**Hand-over after the visit to a ground-handling company**

They want a self-driving airport dolly that carries one LD3 container between the terminal and the aircraft stand. Drivers are short, and their towed trains wait for the last container. They will put 25 a year into service and maintain them with their own mechanics.

**The load**
- One LD3, 1,588 kg gross, 80 kg empty. Its base is 1,534 mm along the transfer by 1,562 mm. It is 2,007 mm long over the overhang and 1,626 mm high. The base has a 25 mm rim.
- It goes on and off sideways, to either side, level with ramp equipment at 508 mm, whether the dolly arrives full or empty. One transfer, on or off, may take 20 s.
- An empty container must stay on in a 30 m/s gust or jet blast.

**Driving**
- 15 km/h on the flat, and 5% ramps when laden.
- Stop from 15 km/h within 3.5 m. Staff can stop it by hand at any corner.
- Turn inside a 5.5 m radius, walls included.
- See people all round, also behind the load.
- 75 mm of ground clearance over cable covers.
- 51.2 V supply and 7.5 kW rated power. An 8 h shift on one charge, moving a quarter of the time.

**Limits**
- 2.1 m wide, 3.4 m long, 2.7 m high and 1.6 t empty.
- Outdoors all year, IP54.
- Crew step on the deck. Moving nips stay within 5 mm, as EN 619 asks.

**Money and shop**
- They will pay if we build it for €70,000 or less.
- We are a welding and sheet-metal shop of seventy people. At this volume no die or mould pays for itself, and drives, sensors and computers have to be bought ready-made.

## Design

**What the container and the apron ask**

1. **Load cases.** I aim for 1,400 kg empty, so 2,988 kg laden.
   - A 5% ramp with 2% rolling resistance takes 2,988 × 9.81 × 0.07 = 2,050 N.
   - Braking at 4 m/s² after 0.2 s stops it in 0.83 + 2.17 = 3.0 m. It pushes the container forward with 1,588 × 4 = 6.4 kN.
   - A 30 m/s gust puts about 2.2 kN on the container's long side and lifts the windward edge of an empty one with about 0.8 kN.

**Getting 1.6 t sideways without lifting it**

2. **Rollers, not arms.** Lifting arms would hold the container wholly outside the flank. Even at the full 2.1 m width that is 15.6 kN × 0.77 m = 12 kNm through sliding joints, which costs mass and money. On a roller deck the ramp equipment takes over the weight.
   - Eight 76 mm rollers stand 203.2 mm apart. That is 16 links of 12.7 mm chain, so equal 14-tooth sprockets link them with 46-link loops.
   - One 550 W gearmotor gives 50 Nm, or 50 / 0.038 = 1,300 N of pull, at 0.3 m/s.

3. **Guides, stops and lips.** The guides are 1,580 mm apart, 9 mm clear on each side. Each guide's wall backs onto a 12 mm deck beam, gusseted to the main rails against the braking push.
   - Pawls rise 50 mm above the rollers. Their faces are arcs about the shaft, so the push goes into the bearing blocks. The actuator fights only friction: 1,300 N / cos 22° × 0.3 × 0.102 m = 43 Nm, against 2,500 N × 0.026 m = 65 Nm.
   - Lips reach 25 mm in from the guides, over the container's rim. With all the side play on one side they still overlap it by 7 mm.

**Seeing past the load**

4. **A mast at each end.** One lidar on a mast of the full 2.7 m would look over the container and meet the ground only about 10 m behind it. Two lidars at opposite ends see both ways and can stand lower. Each mast is an A-frame with its feet at the corners, which leaves both flanks open. A ridge beam joins the tops, 88 mm above the container, and carries the satellite antennas. Low safety scanners watch the way ahead and behind.

**A frame around the battery**

5. **Two rails.** A central spine would push the 200 kg battery up or out. Two 120 × 60 × 4 mm S355 tubes leave 640 mm between them for a pack 560 mm wide. With the whole sprung weight of 26 kN at mid-span, 26,000 × 2,152 / 4 / 2 / 40,100 = 174 MPa.

6. **Weight above the deck.** Masts, wings and treads are mostly 3 mm aluminium sheet, which serves the 1.6 t limit and keeps the centre of gravity down. The frame stays steel, which is cheaper to weld.

**Holding 508 mm, full or empty**

7. **Springs with cylinders beside them.** Axles fixed to the frame would lift a wheel on uneven apron. Springs alone let the empty deck rise: two per corner push 7.0 kN at mid travel, the empty body bears about 2.6 kN, and the rest over 320 N/mm is 14 mm. A hydraulic cylinder pulls it down with about 4.5 kN of its 8 kN and locks. On the road it floats and damps.
   - Each carrier slides 20 mm each way on two 30 mm poles. Braking loads the front corners most: 3 kN × 277 mm, plus about 9 kN of wheel load standing 76 mm beside the poles, is 1,500 Nm. Half of it on each pole would be 283 MPa in C45, which yields at 305 or more, and they see less because they are held at both ends.

**Driving and steering**

8. **One transaxle.** Two hub motors would need two inverters. The price aim decides for one bought axle with a 5.5 kW motor, 16:1 gearing and a differential. The ramp needs 2,050 × 0.2 = 410 Nm, and the axle is rated at 530 Nm up to about half speed. The 50 Nm spring brake holds 800 Nm at the wheels.

9. **Front steering only.** With a 2,000 mm wheelbase and 39.5° at the inner wheel, the outer corner sweeps √(4,001² + 2,500²) = 4,720 mm, so rear steering isn't needed.
   - With the wheels free to roll, turning at standstill takes 14.7 kN × 0.8 friction × 35 mm of tyre lever = 410 Nm for both. The 7 kN rack on arms with 144 mm of lever gives 1,000 Nm straight ahead.
   - Each wheel stands 100 mm outside its kingpin. That loads the bronze bushes with 730 Nm / 48 mm = 15 kN, or 13 MPa.

**Fingers, feet and water**

10. **Closed gaps.** Treads fill the spaces between rollers, 4 mm from the lagging. Covers shut off the chains.

11. **Electrics.** The power box hangs under the left flank and the control box under the right, so motor cables and signal trunks follow different rails. Lids squeeze their gaskets from 4.5 to 3 mm. Mast leads run inside the legs, drawn in through plugged hand holes. Brake and levelling hoses are tied to the frame. A stop button sits on each corner.

**How it is made at 25 a year**
- Frame: sawn tube, drilled in jigs, and laser-cut plate, MIG welded. Tubes closed by welding get vent holes.
- Skins: laser-cut and folded sheet with corner reliefs. Threads in thin walls are rivet nuts.
- Carriers and axle eyes: milled from sawn blocks.
- Pins, hubs and spindles: turned. Kingpins are induction-hardened and ground.
- Scanner housing: nylon powder, which needs no mould.
- Bought: transaxle, steering rack, brakes, wheels, cylinders, actuators, battery, sensors, and the electronics except one control board of our own.

**Order of assembly and service**
1. Weld and paint the chassis, then set the rivet nuts.
2. Build both axles on the bench and shim the kingpins. Jack each axle up under the frame, then bolt the pole plates on.
3. Fit stops, battery, boxes and hydraulics.
4. Tilt each roller 5° into its hole in the front beam and lower it into the rear beam's notch. Fit bearings and chains.
5. Fit covers, treads, guides and lips.
6. Bolt on the wired masts. The 14 mm holes for their M10 bolts, in the frame's corner caps, take up 2 mm of weld error, and dowels locate them. Add bumpers, ridge beam and skirts.

For service, the battery comes down on its tray, and the fuses are behind a side hatch.

**Check against the brief**
Every point below that is missed, not shown or not costed holds up the release, above all the slots that lowered pawls leave open and the lack of low sensors.
- Payload 1,588 kg: frame met at rest, with 174 of the 355 MPa of S355. Road shocks and the welds' fatigue have still to be worked out. Weak spot: if the whole container crests one roller, its tube sees about 340 MPa, close to the yield of S355, and each bearing 7.8 kN, above the usual static rating for that size. The levelling must keep two rollers loaded, or the tubes and bearings must be larger. To be tested.
- 508 mm, full or empty: met for the suspension, 14 mm within the 20 mm of travel. Its stroke sensors don't see the tyres squash, so that must be measured and added to their set levels.
- Transfer in 20 s: about 17 s (levelling 1.4, stops down 5, rolling 5.7, stops up 5). Met.
- Gust: the lips hold the 0.8 kN (400 N × 40 mm on each is 53 MPa if 50 mm of the 6 mm plate bears), but the container can rise 22 mm first. To be tested.
- 15 km/h: 200 rpm on 400 mm tyres gives 15.1 km/h, but 2 mm of squash or wear makes it 14.9. Not shown: the motor has to turn slightly faster, which its maker must confirm.
- 5% ramp: met, at reduced speed.
- Stop in 3.5 m: 3.0 m calculated, to be tested.
- Stop by hand at any corner: met.
- Turning: 4.72 m, met. Rack leverage falls near full lock, to be tested.
- All-round sight: missed low down. The scanners look out about 280 mm up and pass over a body 200 mm thick, and nothing low faces the flanks. Lower safety sensors or contact edges must be added at the ends and flanks; the model has neither. All-round sight must then be tested, also with a dummy lying down.
- Ground clearance: 88 mm under the brakes, 94 mm under the battery tray's bolts when all four corners are on full bump. If the body rolls from full bump on one side to full rebound on the other, the bumper's corner comes down by 20 × 915 / 460 = 40 mm. From 110 mm it would end at 70 mm, 5 mm too low, so the bumper's underside stands at 125 mm, for 125 − 40 = 85 mm, which takes 15 mm from the scanner's recess. Met as long as the tyres keep their shape. How far the tyres squash in that pose must still be measured, as the heat sink under the power box has 114 − 20 × 806 / 460 = 79 mm there, only 4 mm to spare. If they squash more, its fins must be shorter.
- 51.2 V: met.
- 7.5 kW: on the road, traction 5.5, steering 0.5, brakes 0.3 and converter 0.84 make 7.1 kW by nameplate. The traction motor's losses come on top at full load, so the draw is to be tested. At a usual 85% efficiency it would be 5.5 / 0.85 + 1.64 = 8.1 kW, a miss, and the losses of steering and converter add to it. So the inverter must be set to hold traction back whenever the battery's measured draw reaches 7.5 kW, which costs some speed on ramps. That limit isn't in the model yet.
- 8 h: 15.4 kWh against about 13 kWh (3 kW for 2 h of driving, 0.84 kW for all 8 h), to be tested.
- Size: 1,864 × 3,060 × 2,372 mm over ramps, buttons and antennas. Met.
- Mass: 1,400 kg estimated, met if weighing confirms it.
- IP54: to be tested.
- Outdoors all year: not shown. The battery's cells mustn't be charged below 0 °C, and it has no heater. That and the summer heat in the sealed boxes have to be worked out.
- Stepping on the deck: met for the treads, about 100 MPa under 1,000 N at the worst place, where the sheet yields at 130 or more. The deck edges and the covers at the ends are to be tested.
- Nips: bare tube would leave 7 mm at the roller ends, so the lagging covers the tube's full 1,560 mm, for 7 − 3 = 4 mm. Pawl slots that start 760 mm from the dolly's middle would leave about 12 mm open in front of a raised pawl, so in the deck edges they start at 768 mm, for 12 − 8 = 4 mm. Met at both places. Missed while a pawl is down: its slot is then open, 16 mm wide, and a finger in it can be caught as the pawl rises. How to close the slot has to be worked out, and the model doesn't have it yet.
- €70,000: not costed, which has to be done before release. The single transaxle, the steel frame and the absence of dies serve it.

design.py (build123d, millimetres) builds the pieces and their assembly, and ends with product, the parts list, where each made piece names the folder of its shop programs. Its other words: bodies: what moves as one, the first standing still; joins: how the copies of a body hold; joints: a tree, each at 0 in the pose drawn; stops: copies that meet at the end of a range; loops: pins that close a linkage; couples: gears, screws, belts and cables; rolls: how it runs on the floor; springs: their two ends; cables: drawn only; order: each copy with the way it comes from, and how far; show: about six seconds of the product at work; along: threaded on before the wire is fixed; carries: the load of its use; yearly: how many are made in a year; spec: the ratings, loads, sizes and flows of such a product; drives: what moves each axis; tools: tool points with their payload. Part 1 of 7:

FILE: design.py
"""Self-driving airport dolly for one LD3 container. x across, y along with the front at -y, z up."""

from functools import cache
from math import atan2, cos, degrees, hypot, radians, sin, sqrt, tan

from build123d import *


X, Y, Z = Vector(1, 0, 0), Vector(0, 1, 0), Vector(0, 0, 1)
BOTH = (1, -1)
CUT = Mode.SUBTRACT
CLEAR = {3: 3.4, 4: 4.5, 5: 5.5, 6: 6.6, 8: 9, 10: 11, 12: 13.5, 14: 15}  # clearance holes, ISO 273
PITCH = {3: 0.5, 4: 0.7, 5: 0.8, 6: 1, 8: 1.25, 10: 1.5, 12: 1.75, 14: 2}
RIVET_NUT = {4: (6, 10, 4.5), 5: (7, 12, 5.5), 6: (9, 14, 6), 8: (11, 16, 6)}  # hole, length and the part of it without thread
RIVET_HOLE = {d: sizes[0] for d, sizes in RIVET_NUT.items()}
PRESS, RUN, SEAT = 0.07, 0.05, 0.04  # interference of a bush; play of a running shaft; interference where a shoulder holds the piece too
SINK = 2.24  # a countersunk head across, in diameters, ISO 10642
PLUG_HOLE = 10.5  # passes a lead with its M8 plug
EDGE_BREAK = 0.3  # drawn on the panels that hands meet; large blanks are brushed before folding and small ones tumbled
RELIEF_EDGE = 20  # no edge of a corner relief is longer

# Body. In an end of the dolly, y counts inward from the fascia.
HALF_WIDTH, HALF_LENGTH, CLEARANCE = 925, 1500, 125
SHEET, THIN = 3, 2
BEND_RADIUS = {THIN: 2, SHEET: 4}
SIDE_X = HALF_WIDTH - SHEET
FRAME_TOP, BEAM_TOP, BLOCK_TOP = 397, 497, 710
DECK_Z = BEAM_TOP + SHEET
CORNER_RADIUS, BLOCK_DEPTH = 30, 135
WINDOW_X = 820
FASCIA_SCREW_X, UPRIGHT_SCREW_Z, STRUT_SCREW_Z = 845, (237, 375), (520, 689)  # the upright's two lie evenly about its middle, as it is turned over on the other side
CAP_SIDE, FASCIA_FLOAT = SIDE_X - 2, 3  # room for the fascia over the weldments, and the run of its slots
BUTTON_AT, BUTTON_HOLE = (798, 645), 22.3  # panel hole of IEC 60947-5-1

# Chassis tubes (width, height, wall) and their places
BIG_TUBE, SMALL_TUBE, BEAM_TUBE, CORNER_TUBE = (60, 120, 4), (40, 80, 3), (50, 100, 3), (80, 80, 4)
RAIL_X, END_MEMBER_Y, FRAME_X = 350, 193, 897
RAIL_IN, RAIL_OUT = RAIL_X - BIG_TUBE[0] / 2, RAIL_X + BIG_TUBE[0] / 2
RAIL_Z, MEMBER_Z = FRAME_TOP - BIG_TUBE[1] / 2, FRAME_TOP - SMALL_TUBE[1] / 2
END_FRONT, END_BACK = END_MEMBER_Y - BIG_TUBE[0] / 2, END_MEMBER_Y + BIG_TUBE[0] / 2
BEAM_BACK, UPRIGHT_BACK = SHEET + BEAM_TUBE[0], SHEET + CORNER_TUBE[1]
SILL_Z = CLEARANCE + BEAM_TUBE[1]
MEMBER_Y = 560
CAP_T, CAP_X, CAP_Y = 10, 740, 170
FOOT_BOLTS, FOOT_HOLE = ((762, 75), (800, 100), (762, 148), (835, 149)), ((850, 105), 36)
FOOT_BOLT, FOOT_WASHER, FOOT_BOLT_HOLE = (10, 25), (25, 4), 14  # the welded mast may be 2 off at each foot
DOWEL, DOWEL_SLIP, DOWEL_FLOAT, FOOT_DOWELS = (8, 20), 8.2, 6, ((865, 45), (895, 150))  # one foot is pinned in its hole, the other in its slot
CHANNEL_T, CHANNEL_TOP_X, CHANNEL_LOW_X = 4, 790, 882
VENT, BELLY_PITCH = 7, 160
TRAY_Z, TRAY_T, TRAY_HALF, TRAY_X = 120, 4, 470, 365
TRAY_BOLTS = [(s * 345, k * 400) for s in BOTH for k in (-1, 0, 1)]
BATTERY, BATTERY_BOLTS = (560, 880, 255), [(sx * 240, sy * 390) for sx in BOTH for sy in BOTH]
RAIL_UNIT_Y, RAIL_UNIT_BOLTS = -280, [(sy * 130, sz * 30) for sy in BOTH for sz in BOTH]
HUB_SCREW_X = 165
INLET_AT, INLET_HOLE, INLET_SCREWS, EARTH_Z = Vector(-830, MEMBER_Y, 190), 46, [(sx * 30, sy * 30) for sx in BOTH for sy in BOTH], 80
INLET_HALF, INLET_TOP, INLET_DEPTH = 42, 100, 56

# Bumper recess, bay covers and flanks
PAN_SCREWS = [(s * x, 352) for s in BOTH for x in (440, 740)]
NOSE_SCREWS = [(s * 145, z) for s in BOTH for z in (352, 378)]
PAN_BACK, PAN_FLOOR = END_FRONT - THIN, SILL_Z + THIN
RAMP_FOOT, RAMP_TOP, RAMP_NOTCH = (800, 10), (760, 70, 297), (158, 203, 247)
NOSE_X, NOSE_Y, NOSE_Z, NOSE_FLANGE = 100, 12, (311, 388), 4
NOSE_SLEEVE = (9, 12, 1)  # shank, collar and its thickness
SCANNER_Y, SCANNER_SCREW_X = 105, 32
COVER_X, COVER_FRONT, GUTTER = 700, 22, (735, 762, 470)
COVER_SCREWS = [(s * x, 37) for s in BOTH for x in (520, 660)]
HOOD_X, HOOD_Y, HOOD_TOP, BEZEL_Y = (472, 415), (22, 160, 230), 605, 28
LIGHT_BAR, LIGHT_BAR_Z, LIGHT_BAR_Y, LIGHT_SCREW_X = (800, 52), 560, 70, 300
SKIRT_SECTION = ((SIDE_X + THIN, BEAM_TOP - 12), (SIDE_X + THIN, 394), (902, 372), (902, 256), (SIDE_X + THIN, 234))
SKIRT_SEAM, SKIRT_SCREWS = 1, [(s * y, 440) for s in BOTH for y in (70, 660, 1250)]
HATCH_Y, HATCH_Z = (500, 440), (272, 358)
HATCH_SCREWS = [(s * 400, z) for s in BOTH for z in (290, 340)]
EDGE_T, EDGE_LIP, NIP_X = 4, (800, 765, 504), 741  # along the outer rollers the lip comes within 5 of them, EN 619
EDGE_TOP, EDGE_RAMP = BEAM_TOP + EDGE_T, (914.5, 932, 30)  # the lead-in for the container: from, to and slope
EDGE_SCREWS = [(890, s * y) for s in BOTH for y in (130, 520, 900)]
MARKER_AT, MARKER_PITCH = (894, 1190), 240

# Mast. A leg's u points outward, square to the leg; its s runs down the leg from the apex.
APEX_Z, LEAN = 2220, 25.5
LEG_NOSE, LEG_FRONT, LEG_DEPTH, LEG_WIDTH = 12, 6, 130, 88
LEG_TOP, FOOT_T = 2255, 12
FOOT_TOP = BEAM_TOP + FOOT_T
LEG_U, LEG_S = Vector(cos(radians(LEAN)), 0, sin(radians(LEAN))), Vector(sin(radians(LEAN)), 0, -cos(radians(LEAN)))
PLATE_T = 6
POST = ((828, LEG_DEPTH - SHEET), (828, 80), (905, 8), (924, LEG_DEPTH))
POST_DRAIN = ((900, 100), 8)  # in the block cap, for the rain that comes in by the post's perforations
WING_Z, WING_TOP, WING_END = 1238, 1300, (907, 925, 897)
SOFFIT_Z = WING_Z - SHEET
BAR_NOSE, BAR_HALF, SLEEVE_X = 7, 58, 263
LAMP_BOX_Y, LAMP_BOX_Z, LAMP_BOX_X = 30, 1176, 810
LAMP_X, LAMP_Z, LAMP_LENGTH, LAMP_SCREW_X = 675, (1221, 1194), 260, (-55, 100)
SPLITTER_AT, SPLITTER_PITCH = (700, 100), 70
CAMERA_AT, CAMERA_GLAND = (862, 42), (7, 4)  # the gland's offset and length
CAMERA, CAMERA_DIP, CAMERA_SCREWS, CAMERA_SEAT = (80, 28, 18), 10, ((30, 7), (-30, 7)), 6  # its lenses look ahead and this far down
DISPLAY_Y, DISPLAY_Z, DISPLAY_WINDOW, DISPLAY_SCREW_X = (22, 70), (1833, 1948), (180, 74), 60
AERIAL_AT, BEACON_Y, BEACON_LEAD_Y, BEACON_STUD = (116, 50), 65, 100, 16
LIDAR_Y, LIDAR_Z, LIDAR_PLATE_T, LIDAR_SCREWS, LIDAR_LEAD = 55, 2299, 5, ((48, 117), (-48, 117)), 24
UNC, LIDAR_SCREW_LENGTH, LIDAR_SOCKET = (6.35, 1.27), 44.45, 7.1  # 1/4-20 UNC
LIDAR_PIN, LIDAR_PIN_SLIP, LIDAR_PIN_X = (5, 10), 5.1, 28
RIDGE_TUBE, RIDGE_Z, RIDGE_PLATE_T, PAD_T = (80, 40, 3), 2242, 8, 10
RIDGE_BOLTS = [(s * 58, z) for s in BOTH for z in (2180, 2238)]
RIDGE_HALF = HALF_LENGTH - LEG_DEPTH - PAD_T - RIDGE_PLATE_T
ANTENNA_Y, ANTENNA_PITCH = 1100, 50
STRIP_W = 16
HAND_HOLE, HAND_HOLE_Z = 50, (790, 1150, 1860)  # in the back of each leg, to draw its leads in
GRID, GRID_ROWS, GUARD_T = (22, 19), 11, 1  # field of graded triangles
GUARD_HOLES, SHELL_HOLES = (19, 5), (14, 7)  # side of the first and of the last row's triangles
LEG_GUARD_S, POST_GUARD_Z = 1450, 965
GUARD_RIVET, GUARD_RIVETS = (4.1, 8, 8, 1.3), [(across, -368) for across in (25, 95)]  # ISO 15977 4 x 8: hole, length, head and its height; at each inner guard's foot
GUARD_SLOT = (4.3, 1)  # width and run: the first rivet locates the guard, the second passes a slot under its head

# Running gear. In an axle, y counts from its middle toward the dolly's centre; in a wheel, z counts outward from the kingpin
AXLE_Y, AXLE_Z, TRACK_X, KINGPIN_X = 1000, 200, 750, 650
TYRE_WIDTH, RIM_D = 100, 305
TRAVEL = 20
CARRIER_X, POLE_X, POLE_Y, POLE_D, POLE_Z = 460, 40, -76, 30, (140, 440)
CARRIER, CARRIER_Z, CARRIER_END = (191, 70, 129), 173, -75
LEVEL_X, LEVEL_Z, LEVEL_D, LEVEL_ROD, LEVEL_STUD = 102, (328, 385, 410), 45, 18, 20  # levelling cylinder: its gland, the rod's end and the bore's end
VALVE_X, VALVE_Y, VALVE_Z = 17, 70, (372, 424)
TOWER_Y, LUG_T, LUG_Y, TOWER_BOLT_X = -152, 15, -40, (-55, 0, 55)
TOWER_LENGTH = POLE_Z[1] - POLE_Z[0] - LUG_T
POLE_BUSH, WIPER_T = (36, 40), 5  # ISO 4379 C: outside and length
KINGPIN_BUSH, EYE_BUSH = (38, 40, 46, 4), (41, 36, 51, 3)  # outside, length, flange and its thickness; the kingpin's is ISO 4379 F
KINGPIN_SEAL = (45, 5)  # O-ring: bore and cord
GREASE_D = 6  # nipples of DIN 71412
PIVOT_D, PIVOT_WASHER_D = 35, 50
SLOT_PLAY, BUFFER_BORE = 2, 29
SPRING_D, SPRING_WIRE, SPRING_COILS, SPRING_FREE = 72, 12, 6, 160
CARRIER_TOP = CARRIER_Z + CARRIER[2]
BUMP_STOP, BUMP_TUBE = (42, 13), (45, 7)  # the buffer ring, outside and height, and its spacer, outside and wall
BUMP_SPACER_LENGTH = POLE_Z[1] - CARRIER_TOP - TRAVEL - BUMP_STOP[1]
SEAT_Z, EYE, EYE_BOLT_X, EYE_BORE_DEPTH = 250, (110, 75, 54), 40, 13
PIVOT_Z = SEAT_Z + EYE[2] / 2
PIVOT_END = EYE[1] / 2 + EYE_BUSH[3] + 0.5
FRONT_TUBE = (50, 70, 5)
BOSS_D, BOSS_LENGTH, BOSS_FLAT = 70, 80, 23
KNUCKLE_T, KNUCKLE_S, KNUCKLE_PLATE = 20, 37, (130, 152)
THRUST = (30, 49, 11)
KINGPIN_SHIM = (30, 42, 1)  # DIN 988, under the thrust bearing; its thickness is picked for each welded fork to leave 0.3 of end play
THRUST_Z = AXLE_Z - BOSS_LENGTH / 2 - KINGPIN_BUSH[3] - THRUST[2]
ARM_TOP = THRUST_Z - KINGPIN_SHIM[2]
UPPER_LUG_Z = AXLE_Z + BOSS_LENGTH / 2 + KINGPIN_BUSH[3] + 0.3
KINGPIN_HEAD, LOCK_SEAT = 5, (10, 14, 2)  # the flat for the lock screw: width, length and depth
ARM_LENGTH, ARM_ANGLE = 150, 16
ARM_END = (-ARM_LENGTH * sin(radians(ARM_ANGLE)), ARM_LENGTH * cos(radians(ARM_ANGLE)))
BALL_HEIGHT, ROD_END_REACH, ROD_END_FREE = 28, 54, 34
RACK_Y, RACK_Z, RACK_END_X, RACK_TRAVEL, PINION_Z, PINION_RADIUS = 125, 186, 300, 80, 214.5, 16
RACK_HALF, RACK_STOP = 192, (38, 10)  # the housing's end, and the collar on the bar that meets it at full lock: outside and length
RACK_SEAT_Z, SHELF_T, SHELF_X, SHELF_BOLT_Y = 220, 12, 120, 24
ROD_SPAN = Vector(KINGPIN_X + ARM_END[0] - RACK_END_X, ARM_END[1] - RACK_Y)
TRACK_ROD_LENGTH = ROD_SPAN.length - 2 * ROD_END_FREE
SENSOR_SCREW_X, SENSOR_Z = (545, 570), 296
MAGNET_STUD, MAGNET_HEAD = (6, 10), (13, 5)
BRAKE_S, BRAKE_BOLTS = KNUCKLE_S + KNUCKLE_T, [(sx * 50, sy * 45) for sx in BOTH for sy in BOTH]
FLANGE_S, FLANGE_D, DRUM_WEB, DISC_T = (98, 112), 170, 6, 8
STUD_CIRCLE, SPIGOT_D, WHEEL_PITCH = 140, 94, 1.5  # wheel face 5 x M14 x 1.5
STUDS = [(STUD_CIRCLE / 2 * sin(radians(72 * k)), STUD_CIRCLE / 2 * cos(radians(72 * k))) for k in range(5)]
INNER_BEARING, INNER_S = (35, 72, 18.25), 70  # ISO 355 30207
OUTER_BEARING, OUTER_S = (25, 52, 16.25), 120  # ISO 355 30205
SPINDLE_D, SPINDLE_COLLAR, SPINDLE_START = 36, 58, KNUCKLE_S + 8  # a fillet weld fills the bore behind it
SPLIT_PIN_D, SPLIT_PIN_S = 4, 158  # ISO 1234, through a castle nut of DIN 935
SPINDLE_PITCH = 1.5  # fine, so that the nut's slots set the bearings' end play closely
GEAR_RISE, GEAR_RADII = 15, (80, 20, 64, 16)  # ring gear, its pinion, first wheel, motor pinion
GEAR_WAY = Vector(0, cos(radians(GEAR_RISE)), sin(radians(GEAR_RISE)))
LAYSHAFT_AT, MOTOR_AT = GEAR_WAY * sum(GEAR_RADII[:2]), GEAR_WAY * sum(GEAR_RADII)

# Roller deck; chain ISO 606 08B-1
ROLLER_TOP, ROLLER_D, ROLLER_TUBE, ROLLER_LENGTH = 508, 76, (70, 3), 1560
ROLLER_Z = ROLLER_TOP - ROLLER_D / 2
CHAIN_PITCH, SPROCKET_TEETH = 12.7, 14
ROLLER_PITCH, DRIVE_SPAN, DRIVE_ANGLE = 16 * CHAIN_PITCH, 15 * CHAIN_PITCH, 2 * 360 / SPROCKET_TEETH
ROLLER_X = [(k - 3.5) * ROLLER_PITCH for k in range(8)]
DRIVE_AT = (ROLLER_X[-1] - DRIVE_SPAN * cos(radians(DRIVE_ANGLE)), ROLLER_Z - DRIVE_SPAN * sin(radians(DRIVE_ANGLE)))
DRIVE_BOLTS = [(DRIVE_AT[0] + sx * 46, DRIVE_AT[1] + sz * 46) for sx in BOTH for sz in BOTH]
SNOUT_D = 56  # the gearbox's bearing neck reaches through the beam to the sprocket
PITCH_RADIUS = CHAIN_PITCH / 2 / sin(radians(180 / SPROCKET_TEETH))
DECK_Y, GUIDE_GAP, GUIDE_WIDTH, GUIDE_TOP, GUIDE_X = -90, 1580, 110, 555, 780
DECK_BEAM_T, GUSSET_X, GUSSET, GUIDE_FLARE, CHAIN_TAKE_UP = 12, 369, (100, 88), (100, 45), 6
BEAM_FACE = GUIDE_GAP / 2 + SHEET + DECK_BEAM_T
SPACER_X, SPACER_Z, DECK_SENSOR_X = [s * k * ROLLER_PITCH for s in BOTH for k in (1, 3)], 528, 2 * ROLLER_PITCH
SPACER_LENGTH = GUIDE_WIDTH - 3 * SHEET - DECK_BEAM_T
JOURNAL_D, BEARING_BOLT_X, BEARING_RING = 20, 45, (2.3, 33.3)  # flange unit UCFL204
SPROCKET_Y, SPROCKET_WIDTH, SPROCKET_ROWS = 36, 42, (7, 35)
KEY = (6, 6, 28)  # ISO 773
ROLLER_SHAFT, ROLLER_NECK = (-BEAM_FACE - 35, BEAM_FACE + SPROCKET_Y + SPROCKET_WIDTH), (28, 21)  # the shaft has no shoulder: each bearing finds its own place on it
NECK_HOLE, ROLLER_TILT = ROLLER_NECK[0] + 4, 5  # a roller goes into the front beam at this slant, over the rear one
LIP_X, LIP_Y, LIP_REACH, LIP_BLOCK = (-660, -360, 0, 360, 660), 30, 25, (30, 20)  # the hold-down strips on the guides
TREAD_X, TREAD_HALF, TREAD_FLANGE, TREAD_LEAN, TREAD_SCREW_X = [k * ROLLER_PITCH for k in range(-3, 4)], 70, 48, 28, 28  # 4 from the rollers
CHAIN_Y, CHAIN_END_X, CHAIN_SEAM_X, CHAIN_FLOOR, CHAIN_TOP = DECK_Y + BEAM_FACE, 786, 534, 421, 495
CHAIN_WALL_Y = CHAIN_Y + SPACER_LENGTH + THIN
CHAIN_POCKET = [(CHAIN_END_X, 443), (642, 262), (CHAIN_SEAM_X, 262), (CHAIN_SEAM_X, CHAIN_FLOOR)]  # round the drive chain
CHAIN_TRAY_POSTS, CHAIN_GUARD_POSTS = [(k * ROLLER_PITCH, ROLLER_Z) for k in (-3, -1, 1)], [(3 * ROLLER_PITCH, ROLLER_Z), (565, 400)]
SWITCH_LENGTH, SWITCH_LEAD = 45, 24
CHAIN_TRAY_LEADS = [(s * DECK_SENSOR_X, CHAIN_Y - DECK_BEAM_T + SWITCH_LENGTH + SWITCH_LEAD) for s in BOTH]

# Container stops. Angles about a stop's shaft count downward from the inboard level.
STOP_X, STOP_GAP, STOP_SHAFT_D, STOP_SWING = 870, 1550, 20, 90
PAWL_T, PAWL_HUB, PAWL_FACE = 12, 18, (8, 60)
PAWL_RADIUS = round(hypot(STOP_X - STOP_GAP / 2, ROLLER_TOP - ROLLER_Z))
PAWL_SLOT = (768, 878, 16)
ANCHOR_PAD, ACTUATOR_EYE, ACTUATOR_PIN = (70, 64, 20), 20, (12, 10, 16)  # ISO 7379: shoulder, thread and its length
ANCHOR = Vector(540, -MEMBER_Y - SMALL_TUBE[0] / 2 - ANCHOR_PAD[2] - ACTUATOR_EYE / 2, MEMBER_Z)
STOP_Y = (ACTUATOR_EYE + PAWL_T) / 2 - ANCHOR.Y
STOP_BLOCK_T, STOP_BOLT_X = 20, (815, 845)
STOP_BUSH_D, STOP_BUSH_FLANGE = 23, (30, 1.5)
STOP_BLOCK_Y = STOP_Y + (PAWL_T + STOP_BLOCK_T) / 2 + STOP_BUSH_FLANGE[1] + 0.5
CRANK_RADIUS, CRANK_ANGLE, CRANK_EYE = 35.4, 62, 13  # the actuator's whole stroke of 50 gives the swing
CRANK_PIN = Vector(STOP_X, ANCHOR.Y, ROLLER_Z) + (X * -CRANK_RADIUS).rotate(Axis.Y, -CRANK_ANGLE)
ACTUATOR_SPAN = CRANK_PIN - ANCHOR
FLAG_Y, FLAG_T, FLAG_REACH, FLAG_ANGLE, FLAG_GAP = 20, 8, 55, 32, 2
STOP_SWITCH_TIP = FLAG_Y - FLAG_T / 2 - FLAG_GAP
STOP_SWITCHES = [Vector(STOP_X, 0, ROLLER_Z) + (X * -52).rotate(Axis.Y, -a) for a in (FLAG_ANGLE - 4, FLAG_ANGLE + STOP_SWING + 4)]  # each sees the flag within 4 degrees of its end: up, down

# Equipment boxes, from the middle of the underside
BOX, BOX_RIM, BOX_MOUTH, BOX_X, BOX_Z = (430, 500, 220), (494, 506), (400, 466), 635, 154
GASKET_T, LID_GAP, LID_STANDOFF_D = 4.5, 3, 7.1
RIM_Z, BOX_LUG_Z = BOX[2] - LID_GAP - SHEET, FRAME_TOP - SMALL_TUBE[1] - PLATE_T - BOX_Z
BOX_BOLTS = [(sx * 160, sy * MEMBER_Y / 2) for sx in BOTH for sy in BOTH]
LID_SCREWS = [(s * (BOX[0] / 2 + 20), k * 220) for s in BOTH for k in (-1, 0, 1)]
DOOR_AT, DOOR, DOOR_MOUTH = Vector(BOX[0] / 2, 35, 72), (400, 130), (350, 84)  # in the outer wall
DOOR_SCREWS = [(k * 126, s * 57) for s in BOTH for k in (-1.5, -0.5, 0.5, 1.5)]
ENTRY, ENTRY_Z, ENTRY_PITCH = (370, 36), 95, 26
END_PORTS = [Vector(x, -BOX[1] / 2, 120) for x in (-140, -60)]
POWER_UNITS = {  # place, size
    "Traction inverter": ((70, 54), (200, 160, 60)),
    "Main contactor": ((150, -125), (70, 60, 70)),
    "Isolator": ((175, -197), (70, 70, 65)),
    "Converter": ((-40, -195), (150, 70, 45)),
    "Steering drive": ((-130, -115), (120, 80, 40)),
    "Deck drive": ((-60, 178), (110, 80, 36)),
}
FUSE_Z, FUSE_CAP = 161, (20, 10, 15)  # the holders' sealed caps stand out of the outer wall, behind the side hatch: inset at the ends, at the sides, and height
FUSE_UNITS = {"Main fuse": (-175, (110, 60, 40)), "Safety fuse block": (-70, (90, 60, 40)), "Fuse block": (40, (90, 60, 40))}
ISOLATOR_NECK, ISOLATOR_PORT, ISOLATOR_Z = (22, 16), (26, 21.4), 35  # it stands out of the box below the skirt
HEAT_SINK, SINK_BASE, FIN_PITCH, FIN_T = (203, 280, 40), 8, 20, 3  # under the inverter, its fins along the way of travel
CONTROL_UNITS = {
    "Navigation computer": ((90, 140), (200, 180, 70)),
    "Safety controller": ((-70, -170), (130, 100, 50)),
    "Radio router": ((-90, 175), (120, 100, 40)),
    "Inertial unit": ((10, -20), (50, 50, 24)),
    "Buffer battery": ((105, -160), (180, 140, 77)),
}
UNITS = {**POWER_UNITS, **FUSE_UNITS, **CONTROL_UNITS}
BOARD, BOARD_AT, BOARD_LIFT = (140, 100, 1.6), (125, -30), 10
BOARD_HOLES = [(x, s * 45) for x in (-65, 0, 65) for s in BOTH]

# LD3 container, IATA contour E
ULD_BASE, ULD_HEIGHT, ULD_LENGTH, ULD_X, ULD_EDGE, ULD_KNEE, ULD_BAR = (1534, 1562), 1626, 2007, 752, 64, 510, 38
ULD_RIM = (25, 28)  # height and depth of the base's edge that restraints reach over

# Fasteners: standard, thread, length. Screws and studs without a lock nut are set in thread locker; those through a box's floor in sealant.
SCREWS = {
    "Fascia screw": ("ISO7380", 6, 16), "Pan screw": ("ISO7380", 6, 16), "Nose screw": ("ISO7380", 6, 20),
    "Scanner screw": ("ISO7380", 5, 12), "Cover screw": ("ISO7380", 6, 16), "Light bar screw": ("ISO7380", 6, 12),
    "Skirt screw": ("ISO7380", 6, 16), "Hatch screw": ("ISO7380", 4, 12), "Edge screw": ("ISO10642", 5, 16),
    "Marker screw": ("ISO7380", 5, 20), "Guide screw": ("ISO7380", 8, 20), "Lip screw": ("ISO7380", 8, 25),
    "Lamp screw": ("ISO4762", 4, 10), "Splitter screw": ("ISO7380", 4, 10), "Display screw": ("ISO7380", 4, 10),
    "Strut screw": ("ISO7380", 6, 10), "Lidar plate screw": ("ISO7380", 5, 12), "Ridge bolt": ("ISO4762", 8, 16),
    "Antenna screw": ("ISO4762", 5, 16), "Pole bolt": ("ISO4017", 12, 35), "Pivot bolt": ("ISO4017", 12, 25),
    "Eye bolt": ("ISO4762", 12, 55), "Rack bolt": ("ISO4762", 10, 30), "Ball bolt": ("ISO4762", 12, 45),
    "Brake screw": ("ISO4762", 8, 16), "Bracket screw": ("ISO4762", 6, 16), "Sensor screw": ("ISO4762", 4, 12),
    "Bearing bolt": ("ISO4762", 10, 25), "Gearbox bolt": ("ISO4762", 8, 25), "Stop block screw": ("ISO7380", 8, 16),
    "Battery bolt": ("ISO4017", 10, 20), "Rail unit bolt": ("ISO4762", 8, 20), "Box bolt": ("ISO4762", 6, 20),
    "Lid screw": ("ISO7380", 5, 8), "Unit screw": ("ISO7380", 5, 10), "Board screw": ("ISO4762", 3, 6),
    "Hub screw": ("ISO4762", 6, 20), "Kingpin lock": ("ISO4026", 8, 16), "Ring grub": ("ISO4026", 6, 6),
    "Sprocket grub": ("ISO4026", 6, 8), "Belly screw": ("ISO7380", 6, 16), "Tray bolt": ("ISO4017", 10, 25),
    "Inlet screw": ("ISO7380", 5, 20), "Earth screw": ("ISO4762", 6, 10), "Guard screw": ("ISO7380", 8, 12),
    "Tower bolt": ("ISO4017", 12, 30), "Cylinder bolt": ("ISO4017", 12, 35), "Pack bolt": ("ISO4762", 6, 20),
    "Tread screw": ("ISO7380", 6, 16), "Door screw": ("ISO7380", 5, 8), "Sink screw": ("ISO4762", 5, 20), "Camera screw": ("ISO4762", 4, 16),
}
HEADS = {  # across, high
    "ISO4762": {3: (5.5, 3), 4: (7, 4), 5: (8.5, 5), 6: (10, 6), 8: (13, 8), 10: (16, 10), 12: (18, 12)},
    "ISO7380": {4: (7.6, 2.2), 5: (9.5, 2.75), 6: (10.5, 3.3), 8: (14, 4.4)},
    "ISO4017": {10: (16, 6.4), 12: (18, 7.5)},
}
HEX_KEY = {3: 2.5, 4: 3, 5: 4, 6: 5, 8: 6, 10: 8, 12: 10}

# Turned outlines: radius, height and, at a chamfered corner, its size
POLE_LENGTH = POLE_Z[1] - POLE_Z[0] + LUG_T - 1
POLE_OUTLINE = [(0, 0), ((POLE_D - RUN) / 2, 0, 1), ((POLE_D - RUN) / 2, POLE_LENGTH, 1), (0, POLE_LENGTH)]
PIVOT_LENGTH = PIVOT_END - POLE_Y + CARRIER[1] / 2
PIVOT_OUTLINE = [(0, -6), (21.5, -6, 1), (21.5, 0), ((PIVOT_D + SEAT) / 2, 0), ((PIVOT_D + SEAT) / 2, CARRIER[1] - 3), ((PIVOT_D - RUN) / 2, CARRIER[1] - 1),
                 ((PIVOT_D - RUN) / 2, PIVOT_LENGTH, 1), (0, PIVOT_LENGTH)]
KINGPIN_LENGTH = UPPER_LUG_Z - ARM_TOP + 2 * KNUCKLE_T
KINGPIN_OUTLINE = [(0, -KINGPIN_LENGTH), ((POLE_D - RUN) / 2, -KINGPIN_LENGTH, 1), ((POLE_D - RUN) / 2, 0), (19, 0), (19, KINGPIN_HEAD, 1), (0, KINGPIN_HEAD)]
BOSS_OUTLINE = [(KINGPIN_BUSH[0] / 2, -BOSS_LENGTH / 2, 1), (BOSS_D / 2, -BOSS_LENGTH / 2, 1), (BOSS_D / 2, BOSS_LENGTH / 2, 1), (KINGPIN_BUSH[0] / 2, BOSS_LENGTH / 2, 1)]
SPINDLE_THREAD = (20, OUTER_S + OUTER_BEARING[2] - 1, 166)
SPINDLE_OUTLINE = [(0, SPINDLE_START), ((SPINDLE_D + SEAT) / 2, SPINDLE_START, 1), ((SPINDLE_D + SEAT) / 2, BRAKE_S), (SPINDLE_COLLAR / 2, BRAKE_S),
                   (SPINDLE_COLLAR / 2, BRAKE_S + 3, 0.5), (22.5, BRAKE_S + 3), (22.5, INNER_S, 1),
                   (INNER_BEARING[0] / 2, INNER_S), (INNER_BEARING[0] / 2, 92), (OUTER_BEARING[0] / 2, 116), (OUTER_BEARING[0] / 2, SPINDLE_THREAD[1], 0.5),
                   (SPINDLE_THREAD[0] / 2, SPINDLE_THREAD[1]), (SPINDLE_THREAD[0] / 2, SPINDLE_THREAD[2], 1.5), (0, SPINDLE_THREAD[2])]
HUB_S = (61, 146)  # the inner end, with the seal flush in it, runs clear of the brake's back plate
INNER_SEAT, OUTER_SEAT = INNER_BEARING[1] - SEAT, OUTER_BEARING[1] - SEAT
HUB_OUTLINE = [(INNER_SEAT / 2, HUB_S[0], 1), (45, HUB_S[0], 1), (45, FLANGE_S[0]), (FLANGE_D / 2, FLANGE_S[0], 1), (FLANGE_D / 2, FLANGE_S[1], 1),
               (SPIGOT_D / 2 - RUN, FLANGE_S[1]), (SPIGOT_D / 2 - RUN, 130, 1), (34, 130), (34, HUB_S[1], 1), (OUTER_SEAT / 2, HUB_S[1], 1),
               (OUTER_SEAT / 2, OUTER_S), (22.5, OUTER_S), (22.5, 104), (31, 104), (31, INNER_S + INNER_BEARING[2]), (INNER_SEAT / 2, INNER_S + INNER_BEARING[2])]
TRACK_ROD_OUTLINE = [(0, 0), (11, 0, 1), (11, TRACK_ROD_LENGTH, 1), (0, TRACK_ROD_LENGTH)]
SPACER_OUTLINE = [(0, 0), (8, 0, 0.5), (8, SPACER_LENGTH, 0.5), (0, SPACER_LENGTH)]
ROLLER_BORE, ROLLER_SPIGOT = JOURNAL_D + 0.1, ROLLER_TUBE[0] - 2 * ROLLER_TUBE[1] - 0.3
ROLLER_END_OUTLINE = [(ROLLER_BORE / 2, -10, 0.5), (ROLLER_SPIGOT / 2, -10, 1), (ROLLER_SPIGOT / 2, 0), (ROLLER_TUBE[0] / 2, 0), (ROLLER_TUBE[0] / 2, 4, 1),
                      (ROLLER_NECK[0] / 2, 4), (ROLLER_NECK[0] / 2, ROLLER_NECK[1], 0.5), (ROLLER_BORE / 2, ROLLER_NECK[1], 0.5)]
LIDAR_BASE_Z = LEG_TOP + PLATE_T + LIDAR_PLATE_T
LIDAR_BASE_OUTLINE = [(CLEAR[6] / 2, 0), (40, 0, 1), (40, LIDAR_Z - LIDAR_BASE_Z, 1), (CLEAR[6] / 2, LIDAR_Z - LIDAR_BASE_Z)]


def bush_outline(shaft, seat, length, flange, lip):
    """Pressing closes the bore by the interference, so it is that much larger."""
    bore, outside = (shaft + PRESS) / 2, (seat + PRESS) / 2
    return [(bore, lip, 0.5), (flange / 2, lip, 0.5), (flange / 2, 0), (outside, 0), (outside, lip - length, 0.8), (bore, lip - length, 0.5)]


EYE_BUSH_OUTLINE = bush_outline(PIVOT_D, *EYE_BUSH)
SHAFT_LENGTH = ROLLER_SHAFT[1] - ROLLER_SHAFT[0]
KEY_Z = (SHAFT_LENGTH - SPROCKET_WIDTH) / 2
KEY_SEAT = JOURNAL_D / 2 - 3.5


# Features that the pieces share


def on(point, way=Z):
    """The place at a point whose z points along way; its y points up where it can."""
    way = Vector(way)
    return Location(Plane(Vector(point), x_dir=X if abs(way.Z) > 0.99 else Z.cross(way), z_dir=way))


def block(x, y, z, mode=Mode.ADD):
    with Locations(tuple(sum(span) / 2 for span in (x, y, z))):
        Box(*(abs(b - a) for a, b in (x, y, z)), mode=mode)


def bosses(d, points, way, length, mode=Mode.ADD):
    with Locations(*[on(p, way) for p in points]):
        Cylinder(d / 2, length, align=(Align.CENTER, Align.CENTER, Align.MIN), mode=mode)


def holes(d, points, way, depth):
    bosses(d, points, way, depth, CUT)


def blind_holes(d, points, way, depth):
    """Tapped to that depth, with the tap drill running on four pitches."""
    holes(d, points, way, depth)
    holes(d - PITCH[d], points, way, depth + 4 * PITCH[d])


def slots(d, run, points, way, depth):
    """Holes that are drawn out by run along the level."""
    with BuildSketch(*[Plane(on(p, way)) for p in points]) as sketch:
        SlotCenterToCenter(run, d)
    extrude(sketch.sketch, depth, mode=CUT)


def grease_way(mouth, way, depth):
    """Tapped for a nipple, with the tap drill running on to the bore."""
    holes(GREASE_D, [mouth], way, min(depth, 8))
    holes(GREASE_D - PITCH[GREASE_D], [mouth], way, depth)


def chamfered(outline):
    """The corners of an outline, with those that name a chamfer cut off."""
    corners = []
    for before, here, after in zip(outline[-1:] + outline, outline, outline[1:] + outline[:1]):
        if len(here) == 2:
            corners.append(here)
            continue
        for other in (before, after):
            share = here[2] / hypot(other[0] - here[0], other[1] - here[1])
            corners.append(tuple(a + (b - a) * share for a, b in zip(here[:2], other)))
    return corners


def drawn(outline, plane=Plane.XY):
    with BuildSketch(plane) as sketch:
        Polygon(*chamfered(list(outline)), align=None)
    return sketch.sketch


def turned(outline):
    revolve(drawn(outline, Plane.XZ), Axis.Z)


def plate(outline, t, plane=Plane.XY, mode=Mode.ADD):
    """A flat outline, t thick about its plane."""
    extrude(drawn(outline, plane), t / 2, both=True, mode=mode)


def symmetric(half):
    return list(half) + [(-p[0], *p[1:]) for p in reversed(half) if p[0]]


def ring(bore, d, z0, z1, edge=0.5):
    turned([(bore / 2, z0), (d / 2, z0, edge), (d / 2, z1, edge), (bore / 2, z1)])


def linked(*discs, plane=Plane.XY):
    """The outline that is stretched round two discs (x, y, radius)."""
    (x0, y0, r0), (x1, y1, r1) = discs
    lean = (r0 - r1) / hypot(x1 - x0, y1 - y0)
    along = Vector(x1 - x0, y1 - y0).normalized()
    left, right = (along * lean + Z.cross(along) * s * sqrt(1 - lean**2) for s in BOTH)
    a, b = Vector(x0, y0), Vector(x1, y1)
    with BuildSketch(plane) as sketch:
        with BuildLine():
            Line(a + right * r0, b + right * r1)
            ThreePointArc(b + right * r1, b + along * r1, b + left * r1)
            Line(b + left * r1, a + left * r0)
            ThreePointArc(a + left * r0, a - along * r0, a + right * r0)
        make_face()
    return sketch.sketch


def tube(axis, section, length):
    """Hollow section about the origin. Its first size lies level (along y if the tube stands upright)."""
    level, high, wall = section
    plane, sizes = {"X": (Plane.YZ, (level, high)), "Y": (Plane.ZX, (high, level)), "Z": (Plane.XY, (high, level))}[axis]
    with BuildSketch(plane) as sketch:
        RectangleRounded(*sizes, 2 * wall)
        RectangleRounded(sizes[0] - 2 * wall, sizes[1] - 2 * wall, wall, mode=CUT)
    extrude(sketch.sketch, length / 2, both=True)


def sides(corners):
    return list(zip(corners, corners[1:] + corners[:1]))


def trimmed(corners, point, way):
    """What is left of a polygon on the side of a plane that way points to."""
    kept = []
    for a, b in sides(corners):
        da, db = (a - point).dot(way), (b - point).dot(way)
        if da > -1e-6:
            kept.append(a)
        if min(da, db) < -1e-6 and max(da, db) > 1e-6:
            kept.append(a + (b - a) * (da / (da - db)))
    return kept


def fold(t, *facets, radius=None, relief=None, within=()):
    """Sheet metal from one blank. Facets are polygons on its outer face, the first anticlockwise from outside.
    A facet is bent from the first one that it shares an edge with, and leaves a seam to any other.
    within: planes (point, way in) that the metal is trimmed to, with edges square to the sheet."""
    radius, relief = radius or BEND_RADIUS[t], relief or t
    facets = [[Vector(p) for p in facet] for facet in facets]
    normals, limits, bends = [], [[] for _ in facets], []
    for j, facet in enumerate(facets):
        if any(edge in sides(facet) for earlier in facets[:j] for edge in sides(earlier)):
            facet.reverse()
        normals.append(sum((a.cross(b) for a, b in sides(facet)), Vector()).normalized())
        limits[j] += [(point + way * max(0, t * normals[j].dot(way)), way) for point, way in within]
        shared = [(i, a, b) for i in range(j) for a, b in sides(facets[i]) if (b, a) in sides(facet)]
        for count, (i, a, b) in enumerate(shared):
            axis = (b - a).normalized()
            turn = atan2(normals[i].cross(normals[j]).dot(axis), normals[i].dot(normals[j]))
            reach = radius + t if turn > 0 else -radius
            setback = (t * tan(turn / 2) + 0.2) if count else reach * tan(turn / 2)
            for k, way in ((i, normals[i].cross(axis)), (j, axis.cross(normals[j]))):
                limits[k].append((a + way * setback, way))
            if not count:
                bends.append((i, j, a + normals[i].cross(axis) * setback - normals[i] * reach, axis, turn, reach, (b - a).length))
    for k in range(len(facets)):
        for limit in limits[k]:
            facets[k] = trimmed(facets[k], *limit)
        extrude(Face(Wire.make_polygon(facets[k])), t, dir=-normals[k])
    for i, j, centre, axis, turn, reach, length in bends:
        ends = [[(p - centre).dot(axis) for p in facets[k] if (p - centre - normals[k] * reach).cross(axis).length < 1e-4] for k in (i, j)]
        start, stop = max(0, *map(min, ends)), min(length, *map(max, ends))
        if any(other[0] == i and other[3].cross(axis).length > 0.1 for other in bends):
            start, stop = start + relief, stop - relief  # corner relief
        rim = [centre + axis * s + normals[i] * r for s, r in ((start, reach), (stop, reach), (stop, reach - t), (start, reach - t))]
        revolve(Face(Wire.make_polygon(rim)), Axis(centre, axis * turn), abs(degrees(turn)))


def break_edges(sheet, t, size, heights=None, shortest=0):
    """Chamfers a sheet's cut edges on both its faces. Size 0 leaves them as the laser does.
    Round holes, edges beyond those heights and the short ones in corner reliefs are drawn square"""
    if not size:
        return
    normals = {}
    for face in sheet.faces():
        for edge in face.edges():
            normals.setdefault(edge, []).append(face.normal_at(edge @ 0.5))
    corners = ShapeList(edge for edge, pair in normals.items() if len(pair) == 2 and abs(pair[0].dot(pair[1])) < 0.5)
    rims = corners.filter_by(lambda edge: not edge.is_closed and edge.length > shortest and abs(edge.length - t) > 0.001)
    chamfer(rims.filter_by_position(Axis.Z, *heights) if heights else rims, size)


def swept(section, start, end):
    """The facets of a section that runs from one offset to another."""
    section = [Vector(p) for p in section]
    return [[a + start, b + start, b + end, a + end] for a, b in zip(section, section[1:])]


def triangles(plane, first, columns, sizes, way):
    """Staggered rows of triangles that shrink from row to row along the plane's y (way 1) or against it (-1)."""
    with BuildSketch(plane) as sketch:
        for row in range(GRID_ROWS):
            side = sizes[0] + (sizes[1] - sizes[0]) * row / (GRID_ROWS - 1)
            with Locations(*[(first + (k + row % 2 / 2) * GRID[0], way * (row + 0.8) * GRID[1]) for k in range(columns)]):
                RegularPolygon(side / sqrt(3), 3, rotation=-90 * way)
    return sketch.sketch


def leg(u, y, s=0):
    return Z * APEX_Z + LEG_U * u + Y * y + LEG_S * s


def leg_x(u, z):
    return (APEX_Z - z) * tan(radians(LEAN)) + u / cos(radians(LEAN))


def leg_s(u, z):
    return (leg(u, 0).Z - z) / cos(radians(LEAN))


def facet_x(y, z):
    """Where a leg's broad outer facet lies at that depth and height."""
    return leg_x(LEG_NOSE + (y - LEG_FRONT) * (LEG_WIDTH - LEG_NOSE) / (LEG_DEPTH - LEG_FRONT), z)


def upright_plane(origin, across, up):
    return Plane(origin, x_dir=across, z_dir=Vector(across).cross(up))


def across_x(v, s):
    return Vector(s * v.X, v.Y, v.Z)


def laid(plane, s, lift=0):
    """The place of a flat piece on that plane of the +x side (s = 1), or turned over on the other side."""
    return Location(upright_plane(across_x(plane.origin + plane.z_dir * lift, s), across_x(plane.x_dir, s), across_x(plane.y_dir, s)))


def flip(s):
    return Rot(0, 90 - 90 * s, 0)


def spin(s):
    return Rot(0, 0, 90 - 90 * s)


FACET_WAY = (leg(LEG_WIDTH, LEG_DEPTH) - leg(LEG_NOSE, LEG_FRONT)).normalized()
FACET = upright_plane(leg(LEG_NOSE, LEG_FRONT, LEG_GUARD_S), FACET_WAY, -LEG_S)
FACET_WIDTH = hypot(LEG_WIDTH - LEG_NOSE, LEG_DEPTH - LEG_FRONT)
INNER_FACE = upright_plane(leg(-LEG_NOSE, LEG_DEPTH, LEG_GUARD_S), -Y, -LEG_S)
POST_FRONT, POST_SIDE = (upright_plane((*a, POST_GUARD_Z), Vector(b) - Vector(a), Z) for a, b in (POST[1:3], POST[2:4]))
WING_SLOPE = Vector(0, LEG_DEPTH, WING_TOP - WING_Z).normalized()
WING_FACE = upright_plane((0, 0, WING_Z), X, WING_SLOPE)
WING_TIP = [Vector(WING_END[0], 0, WING_Z), Vector(WING_END[1], LEG_DEPTH, WING_Z), Vector(WING_END[2], LEG_DEPTH, WING_TOP)]
WING_HIP = upright_plane(WING_TIP[0], WING_TIP[1] - WING_TIP[0], WING_TIP[2] - WING_TIP[0])
OUTSIDE_LEG = [(FACET.origin, FACET.z_dir), (leg(LEG_NOSE, 0), LEG_U)]
BETWEEN_LEGS = [(across_x(leg(-LEG_NOSE, 0), s), across_x(-LEG_U, s)) for s in BOTH]
LEG_ENDS = [(Vector(), X), (Z * LEG_TOP, -Z), (Z * FOOT_TOP, Z)]
LEG_PORTS = ((70, leg_s(50, 1205)), (95, leg_s(60, 600)))  # across the facet and down the leg: leads to wing and stop button
LEG_PORT_AT = [leg(LEG_NOSE, LEG_FRONT, s) + FACET_WAY * across for across, s in LEG_PORTS]
DISPLAY_PORT_AT, SOFFIT_PORT = leg(-LEG_NOSE, 95, leg_s(-LEG_NOSE, 1900)), (LAMP_BOX_X - 28, 92)
SMALL_PORT, LARGE_PORT = (14, 10), (20, 16)  # hole for a grommet, and its bore
LEG_STRIP_LEAD = leg(-2.5, LEG_FRONT, leg_s(0, 640))
HAND_HOLES = [leg(38, LEG_DEPTH, leg_s(38, z)) for z in HAND_HOLE_Z]


# Chassis


def make_main_rail():
    with BuildPart() as rail:
        tube("Y", BIG_TUBE, 2 * (HALF_LENGTH - END_BACK))
        holes(RIVET_HOLE[8], [(BIG_TUBE[0] / 2, RAIL_UNIT_Y + y, z) for y, z in RAIL_UNIT_BOLTS], -X, 10)
    return rail.part


def make_end_member():
    with BuildPart() as member:
        tube("X", BIG_TUBE, 2 * FRAME_X)
        holes(RIVET_HOLE[6], [(x, -BIG_TUBE[0] / 2, z - RAIL_Z) for x, z in PAN_SCREWS + NOSE_SCREWS], Y, 10)
        holes(RIVET_HOLE[6], [(s * HUB_SCREW_X, BIG_TUBE[0] / 2, 0) for s in BOTH], -Y, 10)
    return member.part


def vented_tube(axis, section, length):
    with BuildPart() as member:
        tube(axis, section, length)
        holes(VENT, [(0, 0, -section[1] / 2)], Z, 10)
    return member.part


def make_cross_member():
    return vented_tube("X", SMALL_TUBE, 2 * RAIL_IN)


def make_corner_tie():
    return vented_tube("Y", SMALL_TUBE, END_FRONT - UPRIGHT_BACK)


STAY_END = HALF_LENGTH - AXLE_Y + TOWER_Y - BIG_TUBE[0] / 2
STAY_AT = Vector(RAIL_OUT + BIG_TUBE[1] / 2, (BEAM_BACK + STAY_END) / 2, SILL_Z - 44)
BELLY_Z = STAY_AT.Z - SMALL_TUBE[1] / 2 - SHEET
BELLY_SCREWS = [(sx * STAY_AT.X, STAY_AT.Y + sy * BELLY_PITCH / 2) for sx in BOTH for sy in BOTH]


def make_tower_stay():
    with BuildPart() as stay:
        tube("Y", SMALL_TUBE, STAY_END - BEAM_BACK)
        holes(RIVET_HOLE[6], [(0, s * BELLY_PITCH / 2, -SMALL_TUBE[1] / 2) for s in BOTH], Z, 10)
    return stay.part


def make_belly_plate(edge_break=EDGE_BREAK):
    x = STAY_AT.X + SMALL_TUBE[0] / 2
    with BuildPart() as belly:
        plate(symmetric([(x, BEAM_BACK + 8, 8), (x, STAY_END - 10, 8)]), SHEET)
        holes(CLEAR[6], [(*p, SHEET / 2) for p in BELLY_SCREWS], -Z, SHEET)
        holes(12, [(k * 250, STAY_AT.Y, SHEET / 2) for k in (-1, 0, 1)], -Z, SHEET)  # drains
        break_edges(belly, SHEET, edge_break)
    return belly.part


def make_recovery_eye():
    """A gusset between the lower beam and a tower stay, with an eye for a shackle."""
    with BuildPart() as eye:
        plate([(0, 0, 8), (110, 0), (110, 110, 45), (0, 110)], LUG_T)
        holes(40, [(52, 52, LUG_T / 2)], -Z, LUG_T)
    return eye.part


def make_lower_beam():
    return vented_tube("X", BEAM_TUBE, 2 * WINDOW_X)


STRIP_LEAD_Y = 15


def make_upper_beam():
    with BuildPart() as beam:
        tube("X", BEAM_TUBE, 2 * WINDOW_X)
        holes(RIVET_HOLE[6], [(x, y - SHEET - BEAM_TUBE[0] / 2, BEAM_TUBE[1] / 2) for x, y in COVER_SCREWS], -Z, 10)
        holes(PLUG_HOLE, [(0, STRIP_LEAD_Y - SHEET - BEAM_TUBE[0] / 2, BEAM_TUBE[1] / 2)], -Z, 10)
        holes(SMALL_PORT[0], [(0, BEAM_TUBE[0] / 2, 0)], -Y, 10)
    return beam.part


OUTRIGGER_X = (RAIL_OUT + FRAME_X) / 2


def make_outrigger():
    with BuildPart() as member:
        tube("X", SMALL_TUBE, FRAME_X - RAIL_OUT)
        holes(RIVET_HOLE[6], [(BOX_X + x - OUTRIGGER_X, 0, -SMALL_TUBE[1] / 2) for x, y in BOX_BOLTS if y > 0], Z, 10)
    return member.part


UPRIGHT_AT = Vector(WINDOW_X + CORNER_TUBE[0] / 2, SHEET + CORNER_TUBE[1] / 2, (CLEARANCE + BEAM_TOP - CAP_T) / 2)


def make_corner_upright():
    with BuildPart() as upright:
        tube("Z", CORNER_TUBE, BEAM_TOP - CAP_T - CLEARANCE)
        holes(RIVET_HOLE[6], [(FASCIA_SCREW_X - UPRIGHT_AT.X, -CORNER_TUBE[1] / 2, z - UPRIGHT_AT.Z) for z in UPRIGHT_SCREW_Z], Y, 10)
    return upright.part


def make_corner_cap():
    with BuildPart() as cap:
        plate([(WINDOW_X, SHEET), (CAP_SIDE, SHEET, CORNER_RADIUS - SHEET), (CAP_SIDE, CAP_Y), (CAP_X, CAP_Y, 6), (CAP_X, BEAM_BACK), (WINDOW_X, BEAM_BACK)], CAP_T)
        holes(FOOT_BOLT_HOLE, [(*p, CAP_T / 2) for p in FOOT_BOLTS], -Z, CAP_T)
        holes(FOOT_HOLE[1], [(*FOOT_HOLE[0], CAP_T / 2)], -Z, CAP_T)
        holes(DOWEL[0], [(*p, CAP_T / 2) for p in FOOT_DOWELS], -Z, CAP_T)
    return cap.part


STOP_BOLTS = [(x, s * STOP_BLOCK_Y) for s in BOTH for x in STOP_BOLT_X]
MARKER_SCREWS = [(MARKER_AT[0], s * MARKER_AT[1] + k * MARKER_PITCH / 2) for s in BOTH for k in BOTH]


def flank_openings(z):
    """Slots for the pawls, and ways for the marker lamps' leads."""
    for s in BOTH:
        block(PAWL_SLOT[:2], (s * STOP_Y - PAWL_SLOT[2] / 2, s * STOP_Y + PAWL_SLOT[2] / 2), (z - 10, z + 10), CUT)
    holes(PLUG_HOLE, [(MARKER_AT[0] - 4, s * MARKER_AT[1], z) for s in BOTH], -Z, 10)


def make_side_rail():
    half = Y * (HALF_LENGTH - CAP_Y)
    section = [(CHANNEL_TOP_X, 0, BEAM_TOP), (SIDE_X, 0, BEAM_TOP), (SIDE_X, 0, FRAME_TOP), (CHANNEL_LOW_X, 0, FRAME_TOP)]
    with BuildPart() as rail:
        fold(CHANNEL_T, *swept(section, -half, half), radius=8)
        flank_openings(BEAM_TOP)
        for d, points in ((RIVET_HOLE[5], EDGE_SCREWS + MARKER_SCREWS), (CLEAR[8], STOP_BOLTS)):
            holes(d, [(*p, BEAM_TOP) for p in points], -Z, CHANNEL_T)
        holes(RIVET_HOLE[6], [(SIDE_X, y, z) for y, z in SKIRT_SCREWS], -X, CHANNEL_T)
    return rail.part

def make_battery_tray(edge_break=EDGE_BREAK):
    """Comes down with the battery on it."""
    with BuildPart() as tray:
        plate(symmetric([(TRAY_X, -TRAY_HALF, 10), (TRAY_X, TRAY_HALF, 10)]), TRAY_T)
        holes(CLEAR[10], [(*p, TRAY_T / 2) for p in BATTERY_BOLTS + TRAY_BOLTS], -Z, TRAY_T)
        break_edges(tray, TRAY_T, edge_break)
    return tray.part


HANGER_Z = TRAY_Z + 2 * TRAY_T


def make_battery_hanger():
    section = [(RAIL_IN, 0, RAIL_Z - 10), (RAIL_IN, 0, HANGER_Z), (TRAY_X, 0, HANGER_Z)]
    with BuildPart() as hanger:
        fold(TRAY_T, *swept(section, -Y * TRAY_HALF, Y * TRAY_HALF), radius=6)
        holes(CLEAR[10], [(x, y, HANGER_Z) for x, y in TRAY_BOLTS if x > 0], -Z, TRAY_T)
        with BuildSketch(Plane.YZ):
            with Locations((-230, 220), (230, 220)):
                RectangleRounded(340, 96, 25)
        extrude(amount=RAIL_IN, mode=CUT)
    return hanger.part


def make_inlet_bracket():
    """From the middle of the charge inlet, which lies under the skirt."""
    with BuildPart() as bracket:
        plate(symmetric([(INLET_HALF, -INLET_HALF, 6), (INLET_HALF, INLET_TOP), (SMALL_TUBE[0] / 2, FRAME_TOP - SMALL_TUBE[1] - INLET_AT.Z)]), PLATE_T)
        for d, points in ((INLET_HOLE, [(0, 0)]), (CLEAR[5], INLET_SCREWS), (6, [(0, EARTH_Z)])):
            holes(d, [(*p, PLATE_T / 2) for p in points], -Z, PLATE_T)
    return bracket.part


def make_tower():
    with BuildPart() as tower:
        tube("Z", BIG_TUBE, TOWER_LENGTH)
        holes(VENT, [(0, BIG_TUBE[0] / 2, 20 - TOWER_LENGTH / 2)], -Y, 10)
    return tower.part


LUG_HALF, LUG_BACK, LUG_FRONT = CARRIER_X - RAIL_OUT, TOWER_Y - BIG_TUBE[0] / 2 - POLE_Y, LUG_Y - POLE_Y  # from the middle between the poles
TOWER_BOLTS = [(x, TOWER_Y - POLE_Y) for x in TOWER_BOLT_X]


def make_tower_lug():
    """The poles, the springs and the levelling cylinder come up against it."""
    end = LEVEL_X + 28
    with BuildPart() as lug:
        plate([(-LUG_HALF, LUG_BACK, 4), (LUG_HALF, LUG_BACK), (end, -28), (end, LUG_FRONT, 12), (-LUG_HALF, LUG_FRONT, 12)], LUG_T)
        holes(CLEAR[12], [(x, 0, LUG_T / 2) for x in (-POLE_X, POLE_X, LEVEL_X)], -Z, LUG_T)
    return lug.part


def make_tower_foot():
    with BuildPart() as foot:
        plate(symmetric([(LUG_HALF, LUG_BACK, 4), (LUG_HALF, LUG_BACK + BIG_TUBE[0] + 2, 4)]), LUG_T)
        holes(12, [(*p, LUG_T / 2) for p in TOWER_BOLTS], -Z, LUG_T)
    return foot.part


def make_pole_plate():
    """Goes on over the poles once the axle is up, and is bolted where they hold it."""
    with BuildPart() as holder:
        plate(symmetric([(LUG_HALF, LUG_BACK + 2, 4), (LUG_HALF, LUG_FRONT, 12)]), LUG_T)
        holes(POLE_D, [(s * POLE_X, 0, LUG_T / 2) for s in BOTH], -Z, LUG_T)
        holes(CLEAR[12], [(*p, LUG_T / 2) for p in TOWER_BOLTS], -Z, LUG_T)
    return holder.part
